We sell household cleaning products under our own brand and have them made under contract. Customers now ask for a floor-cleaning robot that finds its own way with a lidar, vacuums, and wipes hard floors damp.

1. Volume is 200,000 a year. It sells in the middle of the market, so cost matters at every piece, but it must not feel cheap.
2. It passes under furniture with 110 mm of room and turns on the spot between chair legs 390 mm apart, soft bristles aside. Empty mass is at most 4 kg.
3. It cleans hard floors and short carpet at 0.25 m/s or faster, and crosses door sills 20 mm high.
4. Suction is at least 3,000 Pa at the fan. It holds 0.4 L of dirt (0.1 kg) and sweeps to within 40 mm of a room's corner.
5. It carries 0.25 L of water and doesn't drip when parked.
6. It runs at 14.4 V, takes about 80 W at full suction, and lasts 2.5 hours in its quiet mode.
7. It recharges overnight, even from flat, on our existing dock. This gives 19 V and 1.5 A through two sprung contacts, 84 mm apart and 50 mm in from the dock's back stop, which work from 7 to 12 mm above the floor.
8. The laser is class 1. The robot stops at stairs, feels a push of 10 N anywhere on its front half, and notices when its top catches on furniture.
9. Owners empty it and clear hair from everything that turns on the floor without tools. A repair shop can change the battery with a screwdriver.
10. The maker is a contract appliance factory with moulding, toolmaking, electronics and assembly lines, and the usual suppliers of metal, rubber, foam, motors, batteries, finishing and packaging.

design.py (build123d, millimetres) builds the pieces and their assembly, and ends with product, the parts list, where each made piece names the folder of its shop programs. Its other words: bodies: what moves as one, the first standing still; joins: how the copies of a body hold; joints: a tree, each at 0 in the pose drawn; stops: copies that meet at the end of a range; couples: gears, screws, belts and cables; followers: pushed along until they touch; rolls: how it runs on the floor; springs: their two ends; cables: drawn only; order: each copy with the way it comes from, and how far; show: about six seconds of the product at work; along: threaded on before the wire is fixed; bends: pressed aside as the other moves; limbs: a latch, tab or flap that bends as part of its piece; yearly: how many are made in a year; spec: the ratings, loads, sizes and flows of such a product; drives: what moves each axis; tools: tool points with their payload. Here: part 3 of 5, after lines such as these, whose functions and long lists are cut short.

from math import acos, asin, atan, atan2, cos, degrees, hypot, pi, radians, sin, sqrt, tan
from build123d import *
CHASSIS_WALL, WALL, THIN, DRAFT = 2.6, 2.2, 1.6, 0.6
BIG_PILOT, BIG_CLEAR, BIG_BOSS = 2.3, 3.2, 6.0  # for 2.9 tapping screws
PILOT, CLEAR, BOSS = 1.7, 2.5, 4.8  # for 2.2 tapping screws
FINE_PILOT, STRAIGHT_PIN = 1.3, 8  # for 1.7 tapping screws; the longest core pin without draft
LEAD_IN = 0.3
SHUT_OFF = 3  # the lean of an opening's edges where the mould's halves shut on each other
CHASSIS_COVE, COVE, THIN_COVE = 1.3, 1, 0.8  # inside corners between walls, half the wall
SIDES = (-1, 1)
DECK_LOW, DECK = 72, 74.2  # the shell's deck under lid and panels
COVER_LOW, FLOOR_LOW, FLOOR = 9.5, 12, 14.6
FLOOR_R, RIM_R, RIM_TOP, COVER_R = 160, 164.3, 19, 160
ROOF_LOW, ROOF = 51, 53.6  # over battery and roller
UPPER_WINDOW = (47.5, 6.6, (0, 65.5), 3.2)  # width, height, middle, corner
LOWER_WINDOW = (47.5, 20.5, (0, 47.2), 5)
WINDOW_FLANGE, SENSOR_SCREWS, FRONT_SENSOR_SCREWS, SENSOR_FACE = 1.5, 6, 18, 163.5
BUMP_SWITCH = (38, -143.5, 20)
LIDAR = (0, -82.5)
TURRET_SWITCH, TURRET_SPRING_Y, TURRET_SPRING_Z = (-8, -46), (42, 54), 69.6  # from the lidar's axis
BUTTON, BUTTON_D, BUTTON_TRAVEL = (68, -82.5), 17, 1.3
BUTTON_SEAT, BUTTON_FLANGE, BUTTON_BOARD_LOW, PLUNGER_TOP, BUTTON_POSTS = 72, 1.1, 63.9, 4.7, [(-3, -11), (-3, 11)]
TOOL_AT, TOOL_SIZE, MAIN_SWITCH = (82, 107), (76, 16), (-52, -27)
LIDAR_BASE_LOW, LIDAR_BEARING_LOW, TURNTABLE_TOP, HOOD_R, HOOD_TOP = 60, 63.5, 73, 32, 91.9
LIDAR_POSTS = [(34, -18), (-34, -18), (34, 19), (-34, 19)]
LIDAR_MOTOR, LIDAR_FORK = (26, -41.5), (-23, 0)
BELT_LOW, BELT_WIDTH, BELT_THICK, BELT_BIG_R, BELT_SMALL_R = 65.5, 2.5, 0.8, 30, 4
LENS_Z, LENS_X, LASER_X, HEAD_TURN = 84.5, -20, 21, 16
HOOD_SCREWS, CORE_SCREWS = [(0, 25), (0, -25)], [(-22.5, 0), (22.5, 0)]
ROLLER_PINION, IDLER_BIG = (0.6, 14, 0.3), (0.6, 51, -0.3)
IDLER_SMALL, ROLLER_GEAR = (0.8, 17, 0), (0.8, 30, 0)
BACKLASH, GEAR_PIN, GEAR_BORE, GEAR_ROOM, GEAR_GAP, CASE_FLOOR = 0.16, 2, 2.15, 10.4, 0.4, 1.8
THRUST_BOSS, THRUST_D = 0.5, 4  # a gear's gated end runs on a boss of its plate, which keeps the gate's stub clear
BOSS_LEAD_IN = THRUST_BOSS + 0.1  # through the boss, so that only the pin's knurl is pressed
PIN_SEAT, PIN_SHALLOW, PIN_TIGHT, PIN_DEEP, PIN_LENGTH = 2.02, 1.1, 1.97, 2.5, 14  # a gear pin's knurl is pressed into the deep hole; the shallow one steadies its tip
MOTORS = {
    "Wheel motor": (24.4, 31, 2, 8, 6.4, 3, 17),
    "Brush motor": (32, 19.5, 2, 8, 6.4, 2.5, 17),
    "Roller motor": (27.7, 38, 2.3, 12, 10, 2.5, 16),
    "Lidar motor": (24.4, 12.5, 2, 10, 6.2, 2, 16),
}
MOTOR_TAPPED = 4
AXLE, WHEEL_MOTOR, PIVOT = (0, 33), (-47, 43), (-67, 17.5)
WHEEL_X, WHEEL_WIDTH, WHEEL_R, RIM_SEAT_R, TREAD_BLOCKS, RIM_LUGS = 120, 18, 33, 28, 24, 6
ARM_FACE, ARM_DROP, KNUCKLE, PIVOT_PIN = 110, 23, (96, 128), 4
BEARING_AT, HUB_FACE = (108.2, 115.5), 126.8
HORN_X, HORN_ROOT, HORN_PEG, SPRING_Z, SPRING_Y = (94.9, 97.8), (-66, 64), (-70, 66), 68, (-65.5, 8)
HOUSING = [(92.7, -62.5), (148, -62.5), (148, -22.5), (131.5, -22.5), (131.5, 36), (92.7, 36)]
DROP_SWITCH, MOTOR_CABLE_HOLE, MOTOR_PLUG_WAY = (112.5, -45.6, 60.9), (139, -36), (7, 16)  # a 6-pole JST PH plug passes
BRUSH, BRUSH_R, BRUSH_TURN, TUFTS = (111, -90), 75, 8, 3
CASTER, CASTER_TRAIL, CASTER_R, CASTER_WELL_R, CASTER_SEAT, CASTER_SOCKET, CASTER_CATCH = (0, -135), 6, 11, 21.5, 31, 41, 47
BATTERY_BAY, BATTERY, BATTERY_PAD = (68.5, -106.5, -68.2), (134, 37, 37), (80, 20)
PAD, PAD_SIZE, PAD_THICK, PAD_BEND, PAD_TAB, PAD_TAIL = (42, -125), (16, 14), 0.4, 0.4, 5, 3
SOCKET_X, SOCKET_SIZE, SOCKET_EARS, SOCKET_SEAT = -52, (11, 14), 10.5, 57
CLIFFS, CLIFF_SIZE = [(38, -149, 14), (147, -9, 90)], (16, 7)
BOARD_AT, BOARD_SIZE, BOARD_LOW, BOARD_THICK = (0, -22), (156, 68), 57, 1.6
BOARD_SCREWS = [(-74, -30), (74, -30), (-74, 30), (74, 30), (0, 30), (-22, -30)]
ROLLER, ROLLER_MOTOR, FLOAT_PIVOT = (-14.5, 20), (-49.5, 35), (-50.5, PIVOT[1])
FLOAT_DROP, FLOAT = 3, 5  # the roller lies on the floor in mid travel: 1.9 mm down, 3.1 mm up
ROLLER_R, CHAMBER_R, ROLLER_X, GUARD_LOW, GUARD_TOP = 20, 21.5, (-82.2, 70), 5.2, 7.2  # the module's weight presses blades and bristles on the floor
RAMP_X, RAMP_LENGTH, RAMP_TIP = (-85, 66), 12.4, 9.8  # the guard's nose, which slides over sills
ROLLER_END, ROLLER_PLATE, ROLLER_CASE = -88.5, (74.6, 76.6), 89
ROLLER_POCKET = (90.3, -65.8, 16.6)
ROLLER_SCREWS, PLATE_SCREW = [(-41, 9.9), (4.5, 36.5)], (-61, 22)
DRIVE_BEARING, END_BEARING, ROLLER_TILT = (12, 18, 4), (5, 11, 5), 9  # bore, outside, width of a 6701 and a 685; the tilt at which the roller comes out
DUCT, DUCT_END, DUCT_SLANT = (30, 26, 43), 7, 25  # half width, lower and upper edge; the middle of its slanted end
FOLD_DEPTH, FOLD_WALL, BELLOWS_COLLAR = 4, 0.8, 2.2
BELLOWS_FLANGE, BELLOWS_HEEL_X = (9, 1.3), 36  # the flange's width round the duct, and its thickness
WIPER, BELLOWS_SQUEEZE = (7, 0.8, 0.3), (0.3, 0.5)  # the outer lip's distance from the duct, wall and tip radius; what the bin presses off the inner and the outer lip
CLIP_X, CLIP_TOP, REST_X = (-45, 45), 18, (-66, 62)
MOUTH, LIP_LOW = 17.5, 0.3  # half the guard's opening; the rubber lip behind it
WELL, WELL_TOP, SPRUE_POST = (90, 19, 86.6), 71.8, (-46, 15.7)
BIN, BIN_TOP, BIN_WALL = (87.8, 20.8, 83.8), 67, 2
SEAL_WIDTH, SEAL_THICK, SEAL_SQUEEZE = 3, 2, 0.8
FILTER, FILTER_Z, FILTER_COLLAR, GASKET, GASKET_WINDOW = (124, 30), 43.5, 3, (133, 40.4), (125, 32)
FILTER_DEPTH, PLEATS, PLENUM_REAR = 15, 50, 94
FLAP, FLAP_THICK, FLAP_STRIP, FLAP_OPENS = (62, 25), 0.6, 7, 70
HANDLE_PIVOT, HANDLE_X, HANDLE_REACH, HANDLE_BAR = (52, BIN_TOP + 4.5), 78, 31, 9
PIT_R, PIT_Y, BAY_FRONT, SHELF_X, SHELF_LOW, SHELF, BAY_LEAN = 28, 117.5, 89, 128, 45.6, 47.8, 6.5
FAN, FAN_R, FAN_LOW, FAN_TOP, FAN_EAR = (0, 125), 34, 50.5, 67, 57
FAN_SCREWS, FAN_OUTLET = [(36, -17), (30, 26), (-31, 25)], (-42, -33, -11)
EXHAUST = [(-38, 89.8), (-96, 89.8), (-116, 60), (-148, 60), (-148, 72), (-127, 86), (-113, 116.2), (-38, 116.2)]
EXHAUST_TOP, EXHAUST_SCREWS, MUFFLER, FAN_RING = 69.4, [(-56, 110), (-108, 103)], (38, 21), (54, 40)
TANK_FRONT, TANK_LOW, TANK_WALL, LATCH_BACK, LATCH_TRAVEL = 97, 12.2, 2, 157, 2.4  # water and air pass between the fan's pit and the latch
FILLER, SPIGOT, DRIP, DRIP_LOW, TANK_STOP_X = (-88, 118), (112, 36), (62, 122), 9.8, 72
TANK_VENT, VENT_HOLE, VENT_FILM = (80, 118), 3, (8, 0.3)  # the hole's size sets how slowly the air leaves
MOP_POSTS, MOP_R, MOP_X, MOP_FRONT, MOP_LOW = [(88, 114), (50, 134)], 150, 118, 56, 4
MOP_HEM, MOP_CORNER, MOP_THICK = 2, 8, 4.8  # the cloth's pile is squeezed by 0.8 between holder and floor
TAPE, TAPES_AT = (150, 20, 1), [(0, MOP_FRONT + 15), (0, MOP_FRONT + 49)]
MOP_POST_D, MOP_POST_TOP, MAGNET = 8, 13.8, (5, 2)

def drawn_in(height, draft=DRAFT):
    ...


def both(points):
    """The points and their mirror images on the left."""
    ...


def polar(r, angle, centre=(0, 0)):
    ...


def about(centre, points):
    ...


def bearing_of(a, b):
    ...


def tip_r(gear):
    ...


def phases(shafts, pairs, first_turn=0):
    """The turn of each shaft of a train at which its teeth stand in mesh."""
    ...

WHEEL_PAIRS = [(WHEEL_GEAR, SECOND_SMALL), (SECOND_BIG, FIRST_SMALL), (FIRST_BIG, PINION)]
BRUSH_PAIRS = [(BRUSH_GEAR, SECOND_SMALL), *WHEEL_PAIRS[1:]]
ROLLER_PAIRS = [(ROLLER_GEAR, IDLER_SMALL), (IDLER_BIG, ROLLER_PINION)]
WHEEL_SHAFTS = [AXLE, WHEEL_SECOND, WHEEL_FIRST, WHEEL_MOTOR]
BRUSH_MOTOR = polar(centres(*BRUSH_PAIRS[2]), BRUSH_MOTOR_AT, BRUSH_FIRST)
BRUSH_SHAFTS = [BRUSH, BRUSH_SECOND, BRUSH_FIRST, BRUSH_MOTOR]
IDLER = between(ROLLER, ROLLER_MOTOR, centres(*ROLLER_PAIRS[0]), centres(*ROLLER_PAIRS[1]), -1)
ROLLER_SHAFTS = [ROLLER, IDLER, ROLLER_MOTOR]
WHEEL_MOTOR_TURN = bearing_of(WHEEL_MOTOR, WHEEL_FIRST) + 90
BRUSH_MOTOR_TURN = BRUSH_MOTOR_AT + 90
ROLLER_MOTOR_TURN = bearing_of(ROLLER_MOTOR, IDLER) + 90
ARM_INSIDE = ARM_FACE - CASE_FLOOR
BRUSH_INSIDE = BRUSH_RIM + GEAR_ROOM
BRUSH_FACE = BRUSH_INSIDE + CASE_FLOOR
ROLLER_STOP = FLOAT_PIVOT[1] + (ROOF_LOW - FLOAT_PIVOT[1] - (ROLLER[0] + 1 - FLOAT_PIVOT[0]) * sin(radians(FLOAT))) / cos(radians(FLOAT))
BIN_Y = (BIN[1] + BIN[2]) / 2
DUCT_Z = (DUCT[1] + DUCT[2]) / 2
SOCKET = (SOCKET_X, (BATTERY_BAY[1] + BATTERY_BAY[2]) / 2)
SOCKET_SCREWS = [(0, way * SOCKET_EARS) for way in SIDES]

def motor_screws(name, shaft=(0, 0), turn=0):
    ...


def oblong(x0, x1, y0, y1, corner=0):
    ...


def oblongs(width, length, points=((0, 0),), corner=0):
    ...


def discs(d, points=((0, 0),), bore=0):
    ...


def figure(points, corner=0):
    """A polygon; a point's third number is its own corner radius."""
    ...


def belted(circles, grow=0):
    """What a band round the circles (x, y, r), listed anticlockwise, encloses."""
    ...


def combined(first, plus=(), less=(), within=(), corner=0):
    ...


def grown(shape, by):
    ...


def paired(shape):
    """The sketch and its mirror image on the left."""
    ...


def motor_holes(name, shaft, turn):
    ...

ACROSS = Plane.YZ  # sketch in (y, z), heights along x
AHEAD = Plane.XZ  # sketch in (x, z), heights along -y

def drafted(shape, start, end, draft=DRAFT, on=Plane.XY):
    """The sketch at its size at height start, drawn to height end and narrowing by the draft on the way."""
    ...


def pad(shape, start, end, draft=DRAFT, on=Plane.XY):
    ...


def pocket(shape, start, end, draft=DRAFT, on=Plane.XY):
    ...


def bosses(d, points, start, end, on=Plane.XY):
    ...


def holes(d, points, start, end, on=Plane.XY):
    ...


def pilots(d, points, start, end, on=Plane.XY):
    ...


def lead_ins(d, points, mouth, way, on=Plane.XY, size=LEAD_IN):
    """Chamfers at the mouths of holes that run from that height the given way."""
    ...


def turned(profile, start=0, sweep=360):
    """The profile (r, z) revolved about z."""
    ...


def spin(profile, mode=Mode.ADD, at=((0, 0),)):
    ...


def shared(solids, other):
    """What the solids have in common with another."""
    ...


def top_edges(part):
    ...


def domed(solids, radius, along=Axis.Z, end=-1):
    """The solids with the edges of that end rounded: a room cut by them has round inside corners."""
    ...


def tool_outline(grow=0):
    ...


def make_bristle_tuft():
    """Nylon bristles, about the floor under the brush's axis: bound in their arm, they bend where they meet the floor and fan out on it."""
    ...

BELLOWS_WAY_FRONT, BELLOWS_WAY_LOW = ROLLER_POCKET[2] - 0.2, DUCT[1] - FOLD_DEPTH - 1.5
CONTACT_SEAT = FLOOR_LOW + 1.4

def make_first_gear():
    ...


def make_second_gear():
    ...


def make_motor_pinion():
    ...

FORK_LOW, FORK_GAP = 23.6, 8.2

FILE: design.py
def make_caster_roller():
    half = FORK_GAP - 0.2
    outer = [(1.6, -half), (3.4, -half), (3.6, -1.2), (CASTER_R - 2.6, -1.2), (CASTER_R - 2.5, -half + 0.4), (CASTER_R - 1, -half + 0.4, 0.6)]
    with BuildPart() as roller:
        spin(outer + [(CASTER_R + 0.1, 0, 12)] + [(point[0], -point[1], *point[2:]) for point in outer[::-1]])
    return roller.part


STEM_HEAD, STEM_LOW = (7, 1.3), FORK_LOW - 0.1
STEM_GROOVE = (CASTER_CATCH - 0.8 - STEM_LOW, CASTER_CATCH + 0.95 - STEM_LOW)
STEM_LENGTH = STEM_GROOVE[1] + 2.2


def make_caster_stem():
    """z = 0 is the underside of its head; the fork swivels on it, and its groove snaps into the chassis."""
    low, high = STEM_GROOVE
    with BuildPart() as stem:
        spin([(0, -STEM_HEAD[1]), (STEM_HEAD[0] / 2, -STEM_HEAD[1], 0.4), (STEM_HEAD[0] / 2, 0), (2, 0), (2, low), (1.6, low), (1.6, high),
              (2, high), (2, STEM_LENGTH - 0.8), (1.5, STEM_LENGTH), (0, STEM_LENGTH)])
    return stem.part


# ================================================================ Roller module
def tunnel_section(r):
    y, z = ROLLER
    flare = (z - GUARD_TOP) * tan(radians(DRAFT))
    dome = combined(discs(2 * r, [ROLLER]), within=[oblong(y - 30, y + 30, z, z + 30)])
    return combined(dome, [figure([(y - r - flare, GUARD_TOP), (y + r + flare, GUARD_TOP), (y + r, z), (y - r, z)])])


def bush_section(grow=0):
    (y, z), half = ROLLER, END_BEARING[1] / 2 + 2 + grow
    return figure([(y - half - 0.2, GUARD_TOP), (y + half + 0.2, GUARD_TOP), (y + half, z + half, 6), (y - half, z + half, 6)])


def duct_section(grow=0):
    return oblong(-DUCT[0] - grow, DUCT[0] + grow, DUCT[1] - grow, DUCT[2] + grow, 4 + grow)


def duct_plane(y, slant):
    """Across the duct at y; its top leans forward."""
    return Plane((0, y, DUCT_Z), x_dir=(1, 0, 0), z_dir=(0, *polar(1, slant)))


def trunnion(face, way):
    bosses(6.2, [FLOAT_PIVOT], face, way * (ROLLER_POCKET[0] - 0.3), ACROSS)
    pad(discs(4, [FLOAT_PIVOT]), way * (ROLLER_POCKET[0] - 0.3), way * (HOUSING[0][0] - 0.1), 0, ACROSS)


def clip_ramps():
    """The catches for the guard, before and behind the tunnel; they slope both ways, so that it pulls off."""
    y, r = ROLLER[0], CHAMBER_R + 2
    section = [(-1, -5), (0.15, -5), (0.9, -0.9), (0.9, -0.55), (0.15, 0.2), (-1, 0.2)]
    ramps = [figure([(y + way * (r + out), CLIP_TOP + up) for out, up in section]) for way in SIDES]
    return [solid for x in CLIP_X for solid in drafted(combined(ramps[0], ramps[1:]), x - 3, x + 3, 0, ACROSS)]


def make_roller_housing():
    (y, z), end, (pivot_y, pivot_z) = ROLLER, ROLLER_PLATE[0], FLOAT_PIVOT
    arm = figure([(pivot_y - 3.6, pivot_z - 3.2), (y - 15, pivot_z - 3.2), (y - 15, z + 14), (pivot_y - 3.4, pivot_z + 3.5, 3)])
    (front_y, front_z), (rear_y, rear_z) = ROLLER_SCREWS
    with BuildPart() as housing:
        pad(tunnel_section(CHAMBER_R + 2), ROLLER_END, end, 0, ACROSS)
        add(shared(drafted(oblong(ROLLER_END - 5, ROLLER_END + 3, -60, 0), GUARD_TOP, 40), drafted(arm, ROLLER_END, 0, 0, ACROSS)[0]))
        trunnion(ROLLER_END, -1)
        # the spigot for the bellows
        add(drafted(duct_section(), -DUCT_END - 5, -y, -DRAFT, AHEAD)[0].split(duct_plane(DUCT_END, DUCT_SLANT), Keep.BOTTOM))
        # blocks for the drive's screws, rests on the bottom cover, and the upper stop
        pad(oblong(end - 8, end + 1, front_y - 2.6, y - CHAMBER_R - 1), GUARD_TOP, front_z + 2.5)
        pad(oblong(end - 8, end + 1, rear_y - 4, rear_y + 2.6), z + 6, rear_z + 2.5)
        pocket(oblong(end, end + 5, -60, 30), 0, 60, 0)
        rest = FLOOR_LOW + (y + CHAMBER_R + 6.1 - pivot_y) * tan(radians(FLOAT_DROP))
        pad(oblongs(8, 5, [(x, y + CHAMBER_R + 3.6) for x in REST_X]), rest, rest + 2.6, 0)
        pad(oblongs(30, 2, [(0, y)]), z + CHAMBER_R, ROLLER_STOP)
        add(clip_ramps())
        tunnel = shared(drafted(oblong(ROLLER_END + 2, 100, -60, 30), GUARD_TOP, 60), drafted(tunnel_section(CHAMBER_R), -100, 100, 0, ACROSS)[0])[0]
        add(tunnel.fillet(THIN_COVE, tunnel.faces().sort_by(Axis.X)[0].edges().sort_by(Axis.Z)[1:]), mode=Mode.SUBTRACT)
        pocket(duct_section(-2), -DUCT_END - 5, -y, DRAFT, AHEAD)
        pocket(bush_section(0.1), ROLLER_END, ROLLER_END + 4, 0, ACROSS)
        pilots(PILOT, ROLLER_SCREWS, end, end - 6.6, ACROSS)
    return housing.part


def roller_case_plan(grow=0):
    idler = (*IDLER, tip_r(IDLER_BIG) + 0.8 + THIN)
    train = belted([(*ROLLER, tip_r(ROLLER_GEAR) + 0.6 + THIN), idler, (*ROLLER_MOTOR, 13.2), idler], grow)
    return combined(train, [belted([(*FLOAT_PIVOT, 3.6), (FLOAT_PIVOT[0] + 7, FLOAT_PIVOT[1] + 11, 5)], grow)])


def roller_flange():
    ears = [belted([(*point, 3), (*shaft, 9)]) for point, shaft in zip(ROLLER_SCREWS + [PLATE_SCREW], (IDLER, ROLLER, ROLLER_MOTOR))]
    return combined(roller_case_plan(), ears)


def make_roller_plate():
    """It closes the tunnel's right end and carries the motor."""
    inner, outer = ROLLER_PLATE
    with BuildPart() as plate:
        pad(combined(roller_flange(), [tunnel_section(CHAMBER_R + 2)]), inner, outer, 0, ACROSS)
        # the seat of the drive's bearing, and a pilot that enters the tunnel
        _, outside, width = DRIVE_BEARING
        bosses(outside + 4, [ROLLER], inner, outer - width - 1, ACROSS)
        holes(outside - 3, [ROLLER], outer, ROLLER_X[1], ACROSS)
        holes(outside - 0.06, [ROLLER], outer, outer - width, ACROSS)
        lead_ins(outside - 0.06, [ROLLER], outer, -1, ACROSS, 0.4)
        pad(combined(tunnel_section(CHAMBER_R - 0.25), less=[tunnel_section(CHAMBER_R - 2.2)], within=[oblong(-60, 30, ROLLER[1] - 5, 60)]), inner, inner - 2, 8, ACROSS)
        bosses(BOSS, [PLATE_SCREW], inner, inner - 4.5, ACROSS)
        pilots(PILOT, [PLATE_SCREW], outer, inner - 4.5, ACROSS)
        bosses(4.2, [IDLER], inner, outer - PIN_DEEP - 1.1, ACROSS)
        bosses(THRUST_D, [IDLER], outer, outer + THRUST_BOSS, ACROSS)
        holes(PIN_TIGHT, [IDLER], outer + THRUST_BOSS, outer - PIN_DEEP, ACROSS)
        lead_ins(PIN_TIGHT, [IDLER], outer + THRUST_BOSS, -1, ACROSS, BOSS_LEAD_IN)
        pocket(combined(discs(CLEAR, ROLLER_SCREWS), [motor_holes("Roller motor", ROLLER_MOTOR, ROLLER_MOTOR_TURN)]), inner, outer, 0, ACROSS)
    return plate.part


def make_roller_gear_case():
    rim = ROLLER_PLATE[1]
    with BuildPart() as case:
        pad(roller_flange(), rim, rim + THIN, 1, ACROSS)
        pad(roller_case_plan(-0.1), rim + THIN, ROLLER_CASE, 1, ACROSS)
        add(domed(drafted(roller_case_plan(-THIN), rim, rim + GEAR_ROOM, on=ACROSS), THIN_COVE, Axis.X), mode=Mode.SUBTRACT)
        trunnion(ROLLER_CASE, 1)
        holes(PIN_SEAT, [IDLER], rim, rim + GEAR_ROOM + PIN_SHALLOW + 0.1, ACROSS)
        lead_ins(PIN_SEAT, [IDLER], rim + GEAR_ROOM, 1, ACROSS)
        pocket(combined(discs(CLEAR, ROLLER_SCREWS + [PLATE_SCREW]), [discs(3.7, [ROLLER])]), rim, ROLLER_CASE, 0, ACROSS)
    return case.part


CORE_R, SPLINE_R, CORE_FLANGE_R, SLEEVE_R, CHEVRON, BLADES = 7, 8, 12.5, 9.6, 35, 3
SLEEVE_X = (ROLLER_X[0] + 2.2, ROLLER_X[1] - 2)
CROWN_X, END_BEARING_X = ROLLER_X[1] + 5.1, ROLLER_END + 0.8  # the square's widest place, about which the roller tilts


def make_roller_core():
    """A ribbed spindle along x with two splines for the sleeve, a stub for the end bearing, and a crowned square that tilts out of the gear."""
    (left, right), (bore, _, width), square = ROLLER_X, END_BEARING, oblongs(6.9, 6.9, corner=1.2)
    web = lambda r: figure([(-r, -0.95), (0, -1.2), (r, -0.95), (r, 0.95), (0, 1.2), (-r, 0.95)])
    lens = lambda x, r: turned([(0, -1.3), (r, -0.7), (r, 0.7), (0, 1.3)]).moved(Pos(x, 0, 0) * Rot(0, 90, 0))
    with BuildSketch() as cross:
        add([web(SPLINE_R), Rot(0, 0, 90) * web(CORE_R - 0.2)])
        fillet(cross.vertices().sort_by_distance((0, 0, 0))[:4], COVE)
    with BuildPart() as core:
        pad(cross.sketch, left + 1.3, right - 1.3, 0, ACROSS)
        add([lens(left + 1.3 + k * (right - left - 2.6) / 6, CORE_R) for k in range(6)] + [lens(right - 1.3, CORE_FLANGE_R)])
        pad(discs(bore + 1.4), left + 1, END_BEARING_X + width, 0, ACROSS)
        pad(discs(bore), left, END_BEARING_X + LEAD_IN, 0, ACROSS)
        pad(discs(bore), END_BEARING_X + LEAD_IN, END_BEARING_X, 45, ACROSS)
        pad(oblongs(5.7, 5.7, corner=0.7), right - 1, CROWN_X - 1, 0, ACROSS)
        pad(square, CROWN_X - 0.5, CROWN_X + 0.5, 0, ACROSS)
        for way, length in ((-1, 3), (1, 1.7)):
            pad(square, CROWN_X + way * 0.5, CROWN_X + way * (0.5 + length), ROLLER_TILT + 1, ACROSS)
        pocket(discs(2.6), CROWN_X + 2.2, right, on=ACROSS)
    return core.part


def chevron(section):
    """The section swept along the roller, twisting forward to the middle and back again."""
    middle = sum(SLEEVE_X) / 2
    face = section.face().moved(ACROSS.offset(middle).location)
    return [Solid.extrude_linear_with_rotation(face, (middle, 0, 0), (way * (SLEEVE_X[1] - middle - 1), 0, 0), way * CHEVRON) for way in SIDES]


def make_roller_sleeve():
    with BuildPart() as sleeve:
        pad(discs(2 * SLEEVE_R), *SLEEVE_X, 0, ACROSS)
        blade = chevron(figure([(SLEEVE_R - 1, -1), (ROLLER_R, -0.5), (ROLLER_R, 0.5), (SLEEVE_R - 1, 1)]))
        add([half.rotate(Axis.X, 360 * k / BLADES) for k in range(BLADES) for half in blade])
        pocket(combined(discs(2 * CORE_R - 0.4), [oblongs(2 * SPLINE_R + 0.1, 2)]), *SLEEVE_X, 0, ACROSS)
    return sleeve.part


def make_bristle_row():
    with BuildPart() as row:
        add(chevron(figure([(SLEEVE_R + 0.02, -1.2), (sqrt(ROLLER_R**2 - 2**2), -2), (sqrt(ROLLER_R**2 - 2**2), 2), (SLEEVE_R + 0.02, 1.2)])))
    return row.part


BUSH_BACK = ROLLER_END + 2.6


def make_roller_bush():
    """It holds the end bearing and drops into the tunnel's left wall; its cup keeps hair out."""
    _, outside, width = END_BEARING
    with BuildPart() as bush:
        pad(bush_section(), BUSH_BACK, ROLLER_END, 0, ACROSS)
        pad(discs(19, [ROLLER]), BUSH_BACK, ROLLER_X[0] + 1.6, on=ACROSS)
        holes(16, [ROLLER], ROLLER_X[0] + 1.6, END_BEARING_X + width, ACROSS)
        holes(outside - 0.06, [ROLLER], END_BEARING_X, ROLLER_X[0], ACROSS)
        holes(outside - 2, [ROLLER], ROLLER_END, ROLLER_X[0], ACROSS)
        lead_ins(outside - 0.06, [ROLLER], END_BEARING_X + width, -1, ACROSS, 0.4)
    return bush.part


def clip_windows():
    return oblongs(6.6, 6, [(x, CLIP_TOP + 0.1 - 3) for x in CLIP_X])


def ramp_section():
    """From behind the bottom cover's edge down to the guard's sole, at 21 degrees."""
    front = ROLLER[0] - CHAMBER_R - 2.15
    tip = front - RAMP_LENGTH
    return [(tip, RAMP_TIP + 1.5), (tip, RAMP_TIP), (front - 0.4, GUARD_LOW), (front + 2, GUARD_LOW), (front + 2, GUARD_TOP), (front - 0.3, GUARD_TOP)]


def make_roller_guard():
    y, r = ROLLER[0], CHAMBER_R + 2.15
    with BuildPart() as guard:
        pad(combined(oblong(ROLLER_END, ROLLER_PLATE[0] - 0.3, y - r, y + r, 2), [oblongs(11, 2 * r + 3.2, [(x, y) for x in CLIP_X])]), GUARD_TOP, GUARD_LOW, 20)
        pad(figure(ramp_section()), *RAMP_X, 0, ACROSS)
        pocket(oblong(ROLLER_X[0] + 1, ROLLER_X[1] - 1, y - MOUTH, y + MOUTH, 3), GUARD_LOW, GUARD_TOP, 0)
        pad(oblongs(11, 1.5, [(x, y + way * (r + 0.85)) for x in CLIP_X for way in SIDES]), GUARD_TOP, CLIP_TOP + 2.6)
        pocket(clip_windows(), -60, 60, 0, AHEAD)
    return guard.part


LIP_SECTION = [(0, LIP_LOW), (0.8, LIP_LOW), (1.2, GUARD_LOW - 1), (5, GUARD_LOW - 1), (5, GUARD_LOW), (0, GUARD_LOW)]
LIP_LENGTH = ROLLER_X[1] - ROLLER_X[0]


def make_guard_lip():
    """It closes the gap to the floor behind the roller and turns the dirt up."""
    with BuildPart() as lip:
        pad(figure(LIP_SECTION), 0, LIP_LENGTH, 0, ACROSS)
    return lip.part


BELLOWS_SEAT, BIN_GAP = WELL[1] - 0.05, BIN[1] + drawn_in(BIN_TOP - FLOOR) - WELL[1]
WELL_FRONT = Plane((0, WELL[1] + drawn_in(FLOOR), 0), x_dir=(1, 0, 0), z_dir=(0, *polar(1, 180 + DRAFT)))  # the well's wall leans as the bin's does
BELLOWS_LENGTH = BELLOWS_SEAT - DUCT_END


def folded_tube(sections):
    """sections: (share of the way from the spigot's end to the flange, shift along it, growth); the slant fades on the way."""
    wires = []
    for share, shift, grow in sections:
        slant = atan(tan(radians(DUCT_SLANT)) * (1 - share))
        section = oblongs(2 * (DUCT[0] + grow), (DUCT[2] - DUCT[1] + 2 * grow) / cos(slant), corner=4 + grow)
        wires.append(section.face().outer_wire().moved(duct_plane(DUCT_END + share * BELLOWS_LENGTH + shift, degrees(slant)).location))
    return Solid.make_loft(wires, ruled=True)


def folds(face, collar):
    """The sections of the outer (1) or the inner (-1) face."""
    half = face * FOLD_WALL / 2
    crest, root = FOLD_DEPTH - FOLD_WALL / 2 + half, half - 1.1
    return [(0.03, -half, collar), (0.08, -half, crest), (0.28, half, crest), (0.33, half, root), (0.53, -half, root), (0.58, -half, crest), (0.78, half, crest), (0.83, half, root), (1, 0, root)]


def bellows_room():
    return folded_tube([(0, -BELLOWS_LENGTH, 0), *folds(-1, 0)])


def make_bellows():
    """30 Shore A. Its collar is glued on the duct's spigot, two thin folds follow the float, and two lips on its flange bear on the bin."""
    (width, thick), (out, wall, tip), (inner, outer) = BELLOWS_FLANGE, WIPER, BELLOWS_SQUEEZE
    roof_edge = BELLOWS_WAY_FRONT - drawn_in(ROOF_LOW - BELLOWS_WAY_LOW, SHUT_OFF)
    flange = combined(duct_section(width), [oblong(-DUCT[0] - width, DUCT[0] + width, DUCT_Z, ROOF, 2)], less=[duct_section(-2)])
    with BuildPart() as bellows:
        add(folded_tube([(0, -BELLOWS_COLLAR, 1), *folds(1, 1)]))
        add(bellows_room(), mode=Mode.SUBTRACT)
        # the flange is glued all round: on three sides to the well's wall, and by its heel to the roof's edge
        pad(flange, 0, -thick, 0, WELL_FRONT)
        pad(oblong(-BELLOWS_HEEL_X, BELLOWS_HEEL_X, ROOF_LOW, ROOF), 0, WELL[1] - drawn_in(ROOF_LOW - FLOOR) - roof_edge, 0, WELL_FRONT)
        # the inner lip leads the dirt across; the thin outer one seals where the flange is backed
        pad(combined(duct_section(), less=[duct_section(-2)]), -thick, -BIN_GAP - inner, 0, WELL_FRONT)
        pad(combined(duct_section(out + wall), less=[duct_section(out)]), -thick, -BIN_GAP - outer, 0, WELL_FRONT)
        fillet(bellows.faces().filter_by(WELL_FRONT).sort_by(Axis.Y)[-1].edges(), tip)
    return bellows.part


# ================================================================ Bin, filter and air ways
def bin_corner(grow):
    return max(4 + grow, 0.5)


def bin_plan(grow=0):
    return oblong(-BIN[0] - grow, BIN[0] + grow, BIN[1] - grow, BIN[2] + grow, bin_corner(grow))


BIN_CATCH, LID_TOP, SEAL_INSIDE = BIN_TOP - 11, BIN_TOP + 2, SEAL_SQUEEZE - BIN_WALL - SEAL_WIDTH
FILTER_FLANGE, FILTER_GRIP = (GASKET[0], GASKET[1] - 1.4), tuple(size + 2 * FILTER_COLLAR for size in FILTER)
FILTER_PLACE = Pos(0, BIN[2] - (BIN_TOP - FILTER_Z) * tan(radians(DRAFT)), FILTER_Z) * Rot(-90 - DRAFT, 0, 0)
FLAP_PLACE = Pos(0, BIN[1] + BIN_WALL + (BIN_TOP - DUCT[2]) * tan(radians(DRAFT)), DUCT[2]) * Rot(-90 + DRAFT, 0, 0)


def bin_ramps():
    x = BIN[0]
    return drafted(paired(figure([(x - 1, BIN_CATCH), (x + 0.75, BIN_CATCH), (x + 0.75, BIN_CATCH + 0.8), (x - 0.05, BIN_CATCH + 4), (x - 1, BIN_CATCH + 4)])), -BIN_Y - 5, -BIN_Y + 5, 0, AHEAD)


def filter_window():
    return oblongs(FILTER[0] + 1.45 * FILTER_COLLAR, FILTER[1] + 1.45 * FILTER_COLLAR, [(0, FILTER_Z)], 4.2)


def make_bin():
    with BuildPart() as tub:
        pad(bin_plan(), BIN_TOP, FLOOR)
        chamfer(tub.edges().group_by(Axis.Z)[0], 1)
        add(domed(drafted(bin_plan(-BIN_WALL), BIN_TOP, FLOOR + BIN_WALL), COVE, end=0), mode=Mode.SUBTRACT)
        add(bin_ramps())
        pocket(duct_section(-2), -BIN[1] + 1, -BIN[1] - 4, 0, AHEAD)
        pocket(filter_window(), -BIN[2] - 1, -BIN[2] + 4, 0, AHEAD)
    return tub.part


def catch_window():
    return oblong(BIN_Y - 5.3, BIN_Y + 5.3, BIN_CATCH - 0.1, BIN_TOP - 1.5)


def make_bin_lid():
    y, z = HANDLE_PIVOT
    with BuildPart() as lid:
        pad(combined(bin_plan(), [oblongs(2 * BIN[0] + 3.2, 16, [(0, BIN_Y)])]), BIN_TOP, LID_TOP, 0)
        pad(combined(bin_plan(SEAL_INSIDE), less=[bin_plan(SEAL_INSIDE - 1.4)]), BIN_TOP, BIN_TOP - SEAL_THICK - 0.8, 0)
        pad(oblongs(1.5, 16, both([(BIN[0] + 0.85, BIN_Y)])), BIN_TOP, BIN_CATCH - 2.4)
        pocket(catch_window(), BIN[0] - 0.5, 100, 0, ACROSS)
        pocket(catch_window(), -BIN[0] + 0.5, -100, 0, ACROSS)
        pad(oblongs(3.6, 6, both([(HANDLE_X - 4.1, y)])), LID_TOP, z + 2.6)
        holes(1.97, [HANDLE_PIVOT], -100, 100, ACROSS)
    return lid.part


def make_bin_seal():
    """Closed-cell foam round the lid's lip; the bin's wall squeezes it by a quarter."""
    with BuildPart() as seal:
        pad(Pos(0, -BIN_Y) * combined(bin_plan(SEAL_INSIDE + SEAL_WIDTH), less=[bin_plan(SEAL_INSIDE)]), 0, SEAL_THICK, 0)
    return seal.part


def make_inlet_flap():
    """It hangs from its glued strip, y < 0, inside the bin's inlet; the air lifts it, and the dirt holds it shut."""
    with BuildPart() as flap:
        pad(oblong(-FLAP[0] / 2, FLAP[0] / 2, -FLAP_STRIP, FLAP[1] - FLAP_STRIP, 2), 0, FLAP_THICK, 0)
    return flap.part


def make_bin_handle():
    """A folding bail, about its axis."""
    thick = HANDLE_PIVOT[1] - LID_TOP
    plan = combined(oblong(-HANDLE_X - 2, HANDLE_X + 2, -12, HANDLE_REACH, 7), less=[oblong(-HANDLE_X + 2, HANDLE_X - 2, -13, HANDLE_REACH - HANDLE_BAR, 5)], within=[oblong(-90, 90, 0, 40)])
    with BuildPart() as handle:
        for side in SIDES:
            pad(plan, 0, side * (thick - 0.05), 6)
            pad(discs(2 * thick - 0.2), side * (HANDLE_X - 1.7), side * (HANDLE_X + 2), 0, ACROSS)
        holes(2.2, [(0, 0)], -100, 100, ACROSS)
    return handle.part


def make_filter_frame():
    """z = 0 is the outside of the bin's rear wall; the clean air leaves toward +z."""
    with BuildPart() as frame:
        pad(oblongs(*FILTER_FLANGE, corner=4), 0, 1.2, 0)
        pad(oblongs(*FILTER, corner=2), 0, -2, 0)
        pad(oblongs(*FILTER, corner=2), -2, -FILTER_DEPTH, 0.6)
        pocket(oblongs(FILTER[0] - 3, FILTER[1] - 3, corner=0.3), -FILTER_DEPTH, -0.2)
        pocket(oblongs((FILTER[0] - 8) / 3, FILTER[1] - 5, [(k * (FILTER[0] - 2) / 3, 0) for k in (-1, 0, 1)], 1), -0.2, 1.2, 0)
    return frame.part


def make_filter_paper():
    """Its upright pleats lead the air down to the plenum's window."""
    half = FILTER[0] / 2 - 1.6
    crests = [(-half + k * half / PLEATS, -0.2 if k % 2 == 0 else 2.3 - FILTER_DEPTH) for k in range(2 * PLEATS + 1)]
    with BuildPart() as paper:
        pad(figure(crests + [(x, z - 2.1) for x, z in crests[::-1]]), -FILTER[1] / 2 + 1.6, FILTER[1] / 2 - 1.6, 0, AHEAD)
    return paper.part


def make_filter_mesh():
    """It keeps hair and grit off the paper."""
    with BuildPart() as mesh:
        pad(oblongs(FILTER[0] - 0.4, FILTER[1] - 0.4, corner=2), -FILTER_DEPTH, -FILTER_DEPTH - 0.4, 0)
    return mesh.part


def make_filter_gasket():
    with BuildPart() as gasket:
        pad(combined(oblongs(*GASKET, corner=4), less=[oblongs(*GASKET_WINDOW, corner=2)]), 0, 3, 0)
    return gasket.part


def make_filter_collar():
    """It seals the frame in the bin's window and holds it there."""
    with BuildPart() as collar:
        pad(combined(oblongs(*FILTER_GRIP, corner=5), less=[oblongs(*FILTER, corner=2)]), 0, 2, 0)
    return collar.part


def make_fan_ring():
    with BuildPart() as ring:
        pad(discs(FAN_RING[0], bore=FAN_RING[1]), 0, 4, 0)
    return ring.part


def exhaust_room():
    """It runs on past the duct's open end."""
    (x, front), (_, rear) = EXHAUST[0], EXHAUST[-1]
    return combined(grown(figure([(x + 8, front), *EXHAUST[1:-1], (x + 8, rear)]), -THIN), corner=1.4)


def beyond_exhaust():
    """The duct's open end leans."""
    return drafted(oblong(EXHAUST[0][0], 0, 0, 180), SHELF, EXHAUST_TOP, -SHUT_OFF)


def make_exhaust_duct():
    with BuildPart() as duct:
        pad(figure([EXHAUST[0], *[(*point, 3) for point in EXHAUST[1:-1]], EXHAUST[-1]]), SHELF, EXHAUST_TOP)
        fillet(top_edges(duct).sort_by(Axis.X)[:-1], THIN_COVE + THIN)
        add(domed(drafted(exhaust_room(), SHELF, EXHAUST_TOP - THIN), THIN_COVE), mode=Mode.SUBTRACT)
        add(beyond_exhaust(), mode=Mode.SUBTRACT)
        holes(CLEAR, EXHAUST_SCREWS, EXHAUST_TOP - THIN, EXHAUST_TOP)
    return duct.part


def make_muffler_foam():
    with BuildPart() as foam:
        pad(oblongs(*MUFFLER, corner=2), 0, 5, 0)
    return foam.part


def make_cleaning_tool():
    """A comb with a hook, for the roller."""
    length, width = TOOL_SIZE
    with BuildPart() as tool:
        pad(tool_outline(), 0, 2.4, 0)
        pocket(combined(oblongs(8, 1.3, [(length / 2 - 3, 2.6 * k) for k in range(-2, 3)]), [discs(8, [(-length / 2 + 8, 0)]), Pos(-length / 2 + 18, width / 2 - 1) * Rot(0, 0, 35) * oblongs(12, 3)]), 0, 2.4, 0)
    return tool.part


# ================================================================ Water and mop
def make_filler_plug():
    with BuildPart() as plug:
        spin([(0, 0), (10.5, 0, 0.6), (10.5, -2.4), (7.3, -2.4), (7.3, -4.5), (7.7, -4.9), (6.6, -6.6), (4.8, -6.6), (5, -2), (0, -2)])
        pad(oblong(6, 19, -4, 4, 2), 0, -1.2, 0)  # the pull tab
    return plug.part


def make_drip_valve():
    """A bought duckbill; z = 0 is the inside of the tank's floor."""
    low = DRIP_LOW - TANK_LOW - TANK_WALL
    with BuildPart() as valve:
        spin([(0.9, 1), (4, 1), (4, 0), (2.6, 0), (2.6, -TANK_WALL), (3, -TANK_WALL - 0.3), (2.3, -TANK_WALL - 1.2), (1.6, low), (0.65, low)])
    return valve.part


def make_air_valve():
    """A bought duckbill that keeps the water out of the spigot."""
    with BuildPart() as valve:
        spin([(0.5, -5), (1, -5), (1.25, -4), (1.25, 0), (2.6, 0), (2.6, 1), (1.6, 1), (0.9, 5), (0.5, 5)])
    return valve.part


def make_tank_vent():
    """Water-repellent film, glued under the hole in the tank's roof."""
    with BuildPart() as vent:
        pad(discs(VENT_FILM[0]), 0, VENT_FILM[1], 0)
    return vent.part


def make_air_socket():
    """Along -z from its flange on the wall; the tank's spigot slides into it."""
    with BuildPart() as socket:
        spin([(2.15, -6), (2.9, -7), (3.9, -7), (3.9, 0), (6.5, 0), (6.5, 1.5), (3.4, 1.5), (3.3, 4), (1.7, 4), (1.5, 9), (0.8, 9), (0.9, 2.2), (2.15, 2)])
    return socket.part


def mop_plan(grow=0):
    return combined(discs(2 * (MOP_R + grow)), within=[oblong(-MOP_X - grow, MOP_X + grow, MOP_FRONT - grow, 180)], corner=MOP_CORNER)


def make_mop_holder():
    """Its four posts enter the tank's sockets, so nothing hangs under the tank when it is off."""
    posts = both(MOP_POSTS)
    with BuildPart() as holder:
        pad(mop_plan(), MOP_LOW, MOP_LOW + 2, 0)
        pad(combined(mop_plan(), less=[mop_plan(-1.4)]), MOP_LOW + 2, MOP_LOW + 3.5, 2)
        pad(discs(MOP_POST_D + 0.15, posts), MOP_LOW + 2, MOP_POST_TOP)
        pocket(discs(MOP_POST_D - 3.4, posts), MOP_LOW, MOP_POST_TOP - MAGNET[1] - THIN)
        holes(MAGNET[0] + 0.1, posts, MOP_POST_TOP, MOP_POST_TOP - MAGNET[1])
        # the hook tapes lie flush, so that the whole plate backs the cloth
        pad(oblongs(TAPE[0] + 4, TAPE[1] + 4, TAPES_AT, 2), MOP_LOW + 2, MOP_LOW + 2 + TAPE[2], 0)
        pocket(oblongs(TAPE[0] + 0.6, TAPE[1] + 0.6, TAPES_AT), MOP_LOW, MOP_LOW + TAPE[2], 0)
        # cups that lead the drops to the cloth
        bosses(10, both([DRIP]), MOP_LOW + 2, DRIP_LOW - 0.6)
        pocket(discs(7, both([DRIP])), DRIP_LOW, MOP_LOW, 2)
    return holder.part


def make_magnet():
    with BuildPart() as magnet:
        pad(discs(MAGNET[0]), 0, MAGNET[1], 0)
    return magnet.part


def make_mop_cloth():
    with BuildPart() as cloth:
        pad(mop_plan(MOP_HEM), 0, MOP_THICK, 0)
    return cloth.part


def make_hook_tape():
    with BuildPart() as tape:
        pad(oblongs(*TAPE[:2]), 0, TAPE[2], 0)
    return tape.part


# ================================================================ Lidar, about the floor under its axis
LIDAR_FACE, LIDAR_MOTOR_TURN = LIDAR_BASE_LOW + 2, bearing_of((0, 0), LIDAR_MOTOR) + 90
TURRET_SWITCH_HOLES = about(TURRET_SWITCH, both([(3.25, 1.75)]))


def make_lidar_base():
    corners = [(*LIDAR_POSTS[2], 4.5), (*LIDAR_POSTS[3], 4.5), (*LIDAR_POSTS[1], 4.5), (*TURRET_SWITCH, 8), (*LIDAR_MOTOR, 13)]
    with BuildPart() as base:
        pad(belted(corners), LIDAR_BASE_LOW, LIDAR_FACE, 0)
        pad(discs(23), LIDAR_FACE, LIDAR_BEARING_LOW, 2)
        pad(discs(19.94), LIDAR_BEARING_LOW, LIDAR_BEARING_LOW + 2.8, 0)  # a 6804 bearing is bonded here
        pad(discs(19.9), LIDAR_BEARING_LOW + 2.8, LIDAR_BEARING_LOW + 6.6, 1)
        pocket(discs(16.1), LIDAR_BEARING_LOW + 6.6, LIDAR_FACE)
        # the turret's switch lies on a peg and a screw
        pad(discs(1.9, TURRET_SWITCH_HOLES[1:]), LIDAR_FACE, LIDAR_FACE + 3, 0)
        bosses(4.2, TURRET_SWITCH_HOLES[:1], LIDAR_BASE_LOW, LIDAR_BASE_LOW - 2.6)
        pilots(FINE_PILOT, TURRET_SWITCH_HOLES[:1], LIDAR_FACE, LIDAR_BASE_LOW - 2.6)
        ways = [discs(12), motor_holes("Lidar motor", LIDAR_MOTOR, LIDAR_MOTOR_TURN), discs(2.1, about(LIDAR_FORK, both([(2.8, 0)])))]
        pocket(combined(discs(BIG_CLEAR, LIDAR_POSTS), ways), LIDAR_BASE_LOW, LIDAR_FACE, 0)
    return base.part


def make_lidar_turntable():
    """The belt runs on its rim; the teeth under it pass the optical fork."""
    low, seat, under = BELT_LOW - 1.2, LIDAR_BEARING_LOW + 7, TURNTABLE_TOP - 2
    with BuildPart() as table:
        spin([(14, seat), (16.03, seat), (16.03, seat - 2.8), (16.12, LIDAR_BEARING_LOW + 1), (18, LIDAR_BEARING_LOW + 1), (18.15, under, COVE), (BELT_BIG_R - 1.85, under, COVE), (BELT_BIG_R - 1.7, low), (BELT_BIG_R + 1.5, low),
              (BELT_BIG_R + 1.5, BELT_LOW - 0.1), (BELT_BIG_R, BELT_LOW - 0.1), (BELT_BIG_R - 0.13, TURNTABLE_TOP), (14.1, TURNTABLE_TOP)])
        marks = [Rot(0, 0, 15 + 30 * k) * oblong(-LIDAR_FORK[0] - 0.6, -LIDAR_FORK[0] + 0.6, -(2.2 if k else 1.1), 2.2) for k in range(12)]
        pad(combined(marks[0], marks[1:]), under, low + 1)
        holes(CLEAR, HOOD_SCREWS + CORE_SCREWS, under, TURNTABLE_TOP)
    return table.part


def hood_openings():
    return combined(oblongs(12, 10, [(LENS_X, LENS_Z - 0.5)], 4), [discs(6, [(LASER_X, LENS_Z)])])


def make_lidar_hood():
    low = BELT_LOW + BELT_WIDTH + 0.5
    with BuildPart() as hood:
        spin([(0, HOOD_TOP), (HOOD_R - 0.25, HOOD_TOP, 1.5), (HOOD_R, low), (HOOD_R - 1.7, low), (HOOD_R - 1.95, HOOD_TOP - THIN, THIN_COVE), (0, HOOD_TOP - THIN)])
        pad(discs(BOSS - 0.2, HOOD_SCREWS), TURNTABLE_TOP, HOOD_TOP - 1, -DRAFT)
        pilots(PILOT, HOOD_SCREWS, TURNTABLE_TOP, HOOD_TOP - 4)
        pocket(hood_openings(), 10, 40, 0, AHEAD)
    return hood.part


def make_lidar_pulley():
    low, high = BELT_LOW - 0.1, BELT_LOW + BELT_WIDTH + 0.1
    with BuildPart() as pulley:
        spin([(1.95 / 2, low - 1.2 + LEAD_IN), (1.95 / 2 + LEAD_IN, low - 1.2), (BELT_SMALL_R + 1.2, low - 1.2), (BELT_SMALL_R + 1.2, low - 0.2), (BELT_SMALL_R, low), (BELT_SMALL_R, high), (BELT_SMALL_R + 1.2, high + 0.2), (BELT_SMALL_R + 1.2, high + 1.2), (1.95 / 2, high + 1.2)])
    return pulley.part


# ================================================================ Boards
BUTTON_BOARD, BUTTON_BOARD_AT, BUTTON_PLUG = (18, 30), (-4, 0), (-9.4, 0)  # a side-entry plug, 3 high, lies under the shell's cup
MAIN_SWITCH_SIZE, MAIN_SWITCH_PINS, MAIN_SWITCH_HOLE = (12.7, 6.7), [(k * 4.7, 0) for k in (-1, 0, 1)], 1.7
MAIN_SWITCH_AT = (MAIN_SWITCH[0] - BOARD_AT[0], MAIN_SWITCH[1] - BOARD_AT[1])


def make_main_board():
    with BuildPart() as board:
        pad(combined(oblongs(*BOARD_SIZE, corner=2), less=[discs(2.4, BOARD_SCREWS), discs(MAIN_SWITCH_HOLE, about(MAIN_SWITCH_AT, MAIN_SWITCH_PINS))]), 0, BOARD_THICK, 0)
    return board.part


def make_button_board():
    """The switch stands at its origin."""
    with BuildPart() as board:
        pad(combined(oblongs(*BUTTON_BOARD, [BUTTON_BOARD_AT], 1), less=[discs(2.4, BUTTON_POSTS)]), 0, BOARD_THICK, 0)
    return board.part


# ================================================================ Bought parts
def lathe_part(profile):
    with BuildPart() as part:
        spin(profile)
    return part.part


def pan_screw(d, length, head, high):
    shank = [(0, -length), (d * 0.38, -length), (d / 2, d / 8 - length)]
    with BuildPart() as screw:
        spin(shank + [(d / 2, 0), (head / 2, 0), (head / 2, high * 0.55), (head * 0.32, high), (0, high)])
        pocket(combined(oblongs(head * 0.5, d * 0.22), [oblongs(d * 0.22, head * 0.5)]), high, high * 0.4, 0)
    return screw.part


def tapping_screw(d, length):
    return pan_screw(d, length, 1.9 * d, 0.83 * d)  # blunt, for plastics


def dowel(d, length):
    return lathe_part([(0, 0), (0.4 * d, 0), (d / 2, d / 10), (d / 2, length - d / 10), (0.4 * d, length), (0, length)])


def knurled_pin(d, length, bands):
    """bands: (from, to) of each straight knurl."""
    knurl = figure([polar(d / 2 + (0.02 if k % 2 else -0.08), 15 * k) for k in range(24)])
    with BuildPart() as pin:
        add(dowel(d, length))
        for start, end in bands:
            holes(d + 1, [(0, 0)], start, end)
            pad(knurl, start, end, 0)
    return pin.part


def ring(bore, outside, width):
    return lathe_part([(bore / 2, 0), (outside / 2, 0), (outside / 2, width), (bore / 2, width)])


def motor_can(name):
    """The shaft stands up from the face at z = 0; the wheel motor has a Hall board on its tail."""
    d, length, shaft, _, spigot, thread, _ = MOTORS[name]
    with BuildPart() as can:
        spin([(shaft / 2 + 0.03, 1.6), (spigot / 2, 1.6), (spigot / 2, 0), (d / 2, 0, 0.8), (d / 2, -length), (shaft / 2 + 0.03, -length), (shaft / 2 + 0.03, 2 - length),
              (d / 2 - 3.5, 2 - length), (d / 2 - 3.5, -3.5), (shaft / 2 + 0.03, -3.5)])
        holes(thread, motor_screws(name), 0, -MOTOR_TAPPED)
        if name == "Wheel motor":
            pad(discs(d - 1, bore=5), -length, -length - 1.6, 0)
    return can.part

def motor_rotor(name):
    d, length, shaft, reach = MOTORS[name][:4]
    with BuildPart() as rotor:
        tail = -length - (5 if name == "Wheel motor" else 0)
        spin([(0, tail), (shaft / 2, tail), (shaft / 2, reach - LEAD_IN), (shaft / 2 - LEAD_IN, reach), (0, reach)])
        pad(discs(d - 8), -3.7, 2.2 - length, 0)
        if name == "Wheel motor":
            pad(discs(12), -length - 2.6, -length - 5, 0)  # the encoder's magnet disc
    return rotor.part


def make_fan():
    """A brushless blower about the floor under its axis: inlet below, motor and driver on top, outlet toward -x."""
    outlet_x, outlet_front, outlet_rear = FAN_OUTLET
    volute = lambda wall: combined(discs(2 * (FAN_R - wall)), [oblong(outlet_x - wall, 0, outlet_front + wall, outlet_rear - wall)])
    with BuildPart() as fan:
        pad(volute(0), FAN_LOW, FAN_TOP, 0)
        spin([(0, FAN_LOW), (19, FAN_LOW), (15.5, FAN_LOW - 12), (0, FAN_LOW - 12)])
        pad(discs(30), FAN_TOP, FAN_TOP + 4, 0)
        ears = [belted([(*point, 4), (0, 0, 12)]) for point in FAN_SCREWS]
        pad(combined(ears[0], ears[1:], [discs(BIG_CLEAR, FAN_SCREWS)]), FAN_EAR, FAN_EAR + 2, 0)
        pocket(volute(1.5), FAN_LOW + 1.5, FAN_TOP - 1.5, 0)
        spin([(0, FAN_LOW + 1.5), (11, FAN_LOW + 1.5), (14, FAN_LOW - 12), (0, FAN_LOW - 12)], Mode.SUBTRACT)
        holes(3.06, [(0, 0)], FAN_TOP - 2, FAN_TOP + 3)
    return fan.part


def make_impeller():
    low, high = FAN_LOW + 2.2, FAN_TOP - 2
    with BuildPart() as impeller:
        pad(discs(50, bore=23), low, low + 1, 0)
        vanes = [Rot(0, 0, 40 * k) * figure([(12, -0.5), (18, 4.5), (21, 12), (20.2, 12.3), (17.2, 5), (12, 0.6)]) for k in range(9)]
        pad(combined(vanes[0], vanes[1:]), low + 1, high - 4, 0)
        spin([(0, high - 8), (5, high - 4), (25, high - 4), (25, high - 3), (11, high - 3), (11, high), (1.5, high), (1.5, FAN_TOP + 2.9), (0, FAN_TOP + 2.9)])
    return impeller.part


def make_battery():
    length, width, height = BATTERY
    with BuildPart() as pack:
        pad(oblongs(width, height, corner=9), -length / 2, length / 2, 0, ACROSS)
        pad(oblongs(SOCKET_SIZE[0] - 2, SOCKET_SIZE[1] - 2.6, [(SOCKET_X, 0)]), height / 2, height / 2 + 6.5, 1)  # its plug
    return pack.part


def make_battery_socket():
    """The pack plugs into it from below, so it is changed with only the bottom cover off."""
    width, length = SOCKET_SIZE
    with BuildPart() as socket:
        pad(oblongs(width, length), ROOF_LOW, SOCKET_SEAT + 2, 0)
        pad(combined(oblongs(5, 2 * SOCKET_EARS + 5, corner=2), less=[discs(CLEAR, SOCKET_SCREWS)]), SOCKET_SEAT, SOCKET_SEAT + THIN, 0)
        pocket(oblongs(width - 1.6, length - 2.2), ROOF_LOW, SOCKET_SEAT, 1)
        pocket(oblongs(width - 1.8, 3), SOCKET_SEAT, SOCKET_SEAT + 2, 0)
    return socket.part


def make_pad_contact():
    """Its sprung tip bears on a charging pad's folded tab, so the bottom cover has no wires."""
    tip = FLOOR_LOW + PAD_THICK
    return lathe_part([(0, tip), (0.75, tip), (0.75, tip + 0.5), (2.1, tip + 0.5), (2.1, CONTACT_SEAT), (1.5, CONTACT_SEAT), (1.5, RIM_TOP + 0.5), (0.5, RIM_TOP + 0.5), (0.5, RIM_TOP + 3), (0, RIM_TOP + 3)])


SWITCH_THICK, LEVER_HINGE, LEVER_SWING = 5.8, (5.45, -3.25), 9


def make_microswitch():
    """It lies on its side, its lever toward -y."""
    with BuildPart() as switch:
        pad(combined(oblongs(12.8, 6.5), less=[discs(2, both([(3.25, 1.75)]))]), -SWITCH_THICK / 2, SWITCH_THICK / 2, 0)
        pad(oblongs(0.9, 3.5, [(x, 5) for x in (-5, 0, 5)]), -0.3, 0.3, 0)
        pocket(oblong(0.1, 1.9, -3.25, -1.8), -1.45, 1.45, 0)
    return switch.part


def make_switch_lever():
    """The hinged lever, and the plunger that it presses in."""
    with BuildPart() as lever:
        pad(figure([(5.6, -3.25), (5.6, -3.9), (-12, -6.25), (-12, -5.95), (5.3, -3.62), (5.3, -3.25)]), -1.8, 1.8, 0)
        pad(oblong(0.4, 1.6, -4.35, -3), -1.4, 1.4, 0)
    return lever.part


def make_tact_switch():
    with BuildPart() as switch:
        pad(oblongs(6, 6), 0, 3.5, 0)
        holes(3.6, [(0, 0)], 3.5, 2.5 - BUTTON_TRAVEL)
    return switch.part


def make_tact_plunger():
    """The button holds it 0.3 down and is held up by it; the contact closes 0.3 before the button meets its stop."""
    return lathe_part([(0, 2.5), (1.75, 2.5), (1.75, PLUNGER_TOP), (0, PLUNGER_TOP)])


def barbs(half, root, width):
    """A bought part's two snap barbs, which catch under a hole at the height root."""
    return drafted(paired(figure([(half - 1, root), (half + 0.5, root), (half + 0.5, root - 0.2), (half - 0.2, root - 1.2), (half - 1, root - 1.2)])), -width / 2, width / 2, 0, AHEAD)


def make_main_switch():
    """It stands on the main board; its knob reaches up through the deck."""
    with BuildPart() as switch:
        pad(oblongs(*MAIN_SWITCH_SIZE), 0, 6.4, 0)
        pad(oblongs(1.2, 0.8, MAIN_SWITCH_PINS), 0, -3, 0)
        pad(oblongs(4, 4, [(2, 0)], 0.5), 6.4, DECK - BOARD_LOW - BOARD_THICK, 0)
    return switch.part


def make_cliff_sensor():
    with BuildPart() as sensor:
        pad(oblongs(*CLIFF_SIZE), 0, 5, 0)
        pad(oblongs(CLIFF_SIZE[0] - 2.6, CLIFF_SIZE[1] - 2.8), 0, -4, 0)
        add(barbs(CLIFF_SIZE[0] / 2 - 1.3, FLOOR_LOW - FLOOR - 0.05, 2))
    return sensor.part


def make_infrared_sensor():
    """It looks toward +z from the face of its board."""
    with BuildPart() as sensor:
        pad(combined(oblongs(9, 17, corner=1), less=[discs(2, [(0, way * SENSOR_SCREWS) for way in SIDES])]), 0, -1.6, 0)
        pad(oblongs(6, 6.5, corner=1), 0, 3, 0)
        pad(oblongs(6, 4), -1.6, -4, 0)
    return sensor.part


def make_front_sensor():
    """Obstacle ranging behind the lower window, the dock's receivers behind the upper one."""
    low, high = LOWER_WINDOW[2][1], UPPER_WINDOW[2][1]
    with BuildPart() as sensor:
        pad(combined(oblong(-22, 22, low - 9, high + 3, 2), less=[discs(CLEAR, both([(FRONT_SENSOR_SCREWS, low)]))]), SENSOR_FACE, SENSOR_FACE - 1.6, 0, AHEAD)
        pad(combined(oblongs(24, 10, [(0, low)], 2), [oblongs(6, 5, both([(8, high)]), 1)]), SENSOR_FACE, SENSOR_FACE + 3.4, 0, AHEAD)
        pad(oblongs(9, 4, [(-8, high - 3)]), SENSOR_FACE - 1.6, SENSOR_FACE - 5, 0, AHEAD)
    return sensor.part


def make_ranging_core():
    """Laser, lens and line sensor on their frame, with the turning coil below."""
    with BuildPart() as core:
        pad(oblong(-26, 26, -9, 8, 2), TURNTABLE_TOP, LENS_Z + 5.5, 0)
        pad(combined(discs(10, [(LENS_X, LENS_Z - 0.5)]), [discs(6, [(LASER_X, LENS_Z)])]), 9, 15.5, 0, AHEAD)
        pad(discs(11), TURNTABLE_TOP, LIDAR_FACE + 1, 0)
        holes(PILOT, CORE_SCREWS, TURNTABLE_TOP, TURNTABLE_TOP + 6)
    return core.part


def make_optical_fork():
    with BuildPart() as fork:
        pad(combined(oblong(-4.2, 4.2, 0, 6.4), less=[oblong(-1.5, 1.5, 2.6, 7)]), -2, 2, 0, AHEAD)
        pad(discs(2, both([(2.8, 0)])), 0, -2.5, 0)
    return fork.part


def make_lidar_belt():
    wheels = [(0, 0, BELT_BIG_R), (*LIDAR_MOTOR, BELT_SMALL_R)]
    with BuildPart() as belt:
        pad(combined(belted(wheels, BELT_THICK), less=[belted(wheels)]), BELT_LOW, BELT_LOW + BELT_WIDTH, 0)
    return belt.part


def make_speaker():
    return lathe_part([(0, 0), (9, 0), (9, -1.5), (12, -1.5), (12, 0), (14, 0), (14, 3.5), (12.5, 3.5), (5, 1.5), (0, 2.3)])


def make_pump():
    return lathe_part([(0, 0), (7.72, 0), (7.72, 18), (8.5, 18), (8.5, 30), (1.6, 30), (1.4, 35), (0, 35)])


# ================================================================ Places
def on_x(x, point, way=1, turn=0):
    """A place whose z runs along x; point is (y, z)."""
    return Plane((x, *point), x_dir=(0, *polar(1, turn)), z_dir=(way, 0, 0)).location


def on_y(x, y, z, way=1):
    return Plane((x, y, z), x_dir=(1, 0, 0), z_dir=(0, way, 0)).location


def on_z(point, z, way=1, turn=0, side=1):
    """An upright or hanging place; on the left it is the mirror image."""
    return Plane((side * point[0], point[1], z), x_dir=(side * cos(radians(turn)), sin(radians(turn)), 0), z_dir=(0, 0, way)).location


WHEEL_TURNS = phases(WHEEL_SHAFTS, WHEEL_PAIRS)
BRUSH_TURNS = phases(BRUSH_SHAFTS, BRUSH_PAIRS, BRUSH_TURN)
ROLLER_TURNS = phases(ROLLER_SHAFTS, ROLLER_PAIRS)
LIDAR_MOTOR_AT = about(LIDAR, [LIDAR_MOTOR])[0]
CASTER_AXLE = (CASTER[1] + CASTER_TRAIL, CASTER_R)
BATTERY_AT = (0, SOCKET[1], (FLOOR_LOW + ROOF_LOW) / 2)
SPRING_X = sum(HORN_X) / 2
TURRET_SWITCH_AT = (*about(LIDAR, [TURRET_SWITCH])[0], LIDAR_FACE + SWITCH_THICK / 2)


def wheel_shaft(side, k):
    return on_x(side * ARM_INSIDE, WHEEL_SHAFTS[k], -side, WHEEL_TURNS[k])


def brush_shaft(side, k):
    return on_z(BRUSH_SHAFTS[k], BRUSH_INSIDE, -1, BRUSH_TURNS[k], side)


def roller_shaft(k):
    return on_x(ROLLER_PLATE[1], ROLLER_SHAFTS[k], 1, ROLLER_TURNS[k])


if __name__ == "__main__":
    short, long, longest, big = tapping_screw(2.2, 6.5), tapping_screw(2.2, 9.5), tapping_screw(2.2, 13), tapping_screw(2.9, 9.5)
    m2, m25, m3, gear_pin = pan_screw(2, 5, 4, 1.6), pan_screw(2.5, 5, 5, 2.1), pan_screw(3, 5, 5.6, 2.4), knurled_pin(GEAR_PIN, PIN_LENGTH, [(PIN_LENGTH - PIN_DEEP + 0.1, PIN_LENGTH - 0.3)])
    first_gear, second_gear, pinion, tuft = make_first_gear(), make_second_gear(), make_motor_pinion(), make_bristle_tuft()
    here, turret, head, rolled = Pos(0, 0, 0), Pos(LIDAR), Pos(LIDAR) * Rot(0, 0, HEAD_TURN), Pos(0, *ROLLER)
    drive_bearing, end_bearing, magnet = on_x(ROLLER_PLATE[1], ROLLER, -1), on_x(END_BEARING_X, ROLLER), make_magnet()
    wheel_motors = [on_x(side * ARM_FACE, WHEEL_MOTOR, -side, WHEEL_MOTOR_TURN) for side in SIDES]
    brush_motors = [on_z(BRUSH_MOTOR, BRUSH_FACE, -1, BRUSH_MOTOR_TURN, side) for side in SIDES]
    roller_motor, lidar_motor = on_x(ROLLER_PLATE[0], ROLLER_MOTOR, 1, ROLLER_MOTOR_TURN), on_z(LIDAR_MOTOR_AT, LIDAR_BASE_LOW, 1, LIDAR_MOTOR_TURN)
    wheel_bearings = [on_x(side * x, AXLE, side) for side in SIDES for x in BEARING_AT]
    wheels = [on_x(side * WHEEL_X, AXLE, side) for side in SIDES]
    brushes = [on_z(BRUSH, 0, 1, BRUSH_TURN, side) for side in SIDES]
    switches = [Pos(side * x, y, z + SWITCH_THICK / 2) * Rot(0, 90 - 90 * side, 0) for x, y, z in (BUMP_SWITCH, DROP_SWITCH) for side in SIDES]
    switches += [Pos(TURRET_SWITCH_AT) * Rot(0, 180, 0)]
    keys = [on_z(BUTTON, BUTTON_BOARD_LOW + BOARD_THICK, side=side) for side in SIDES]
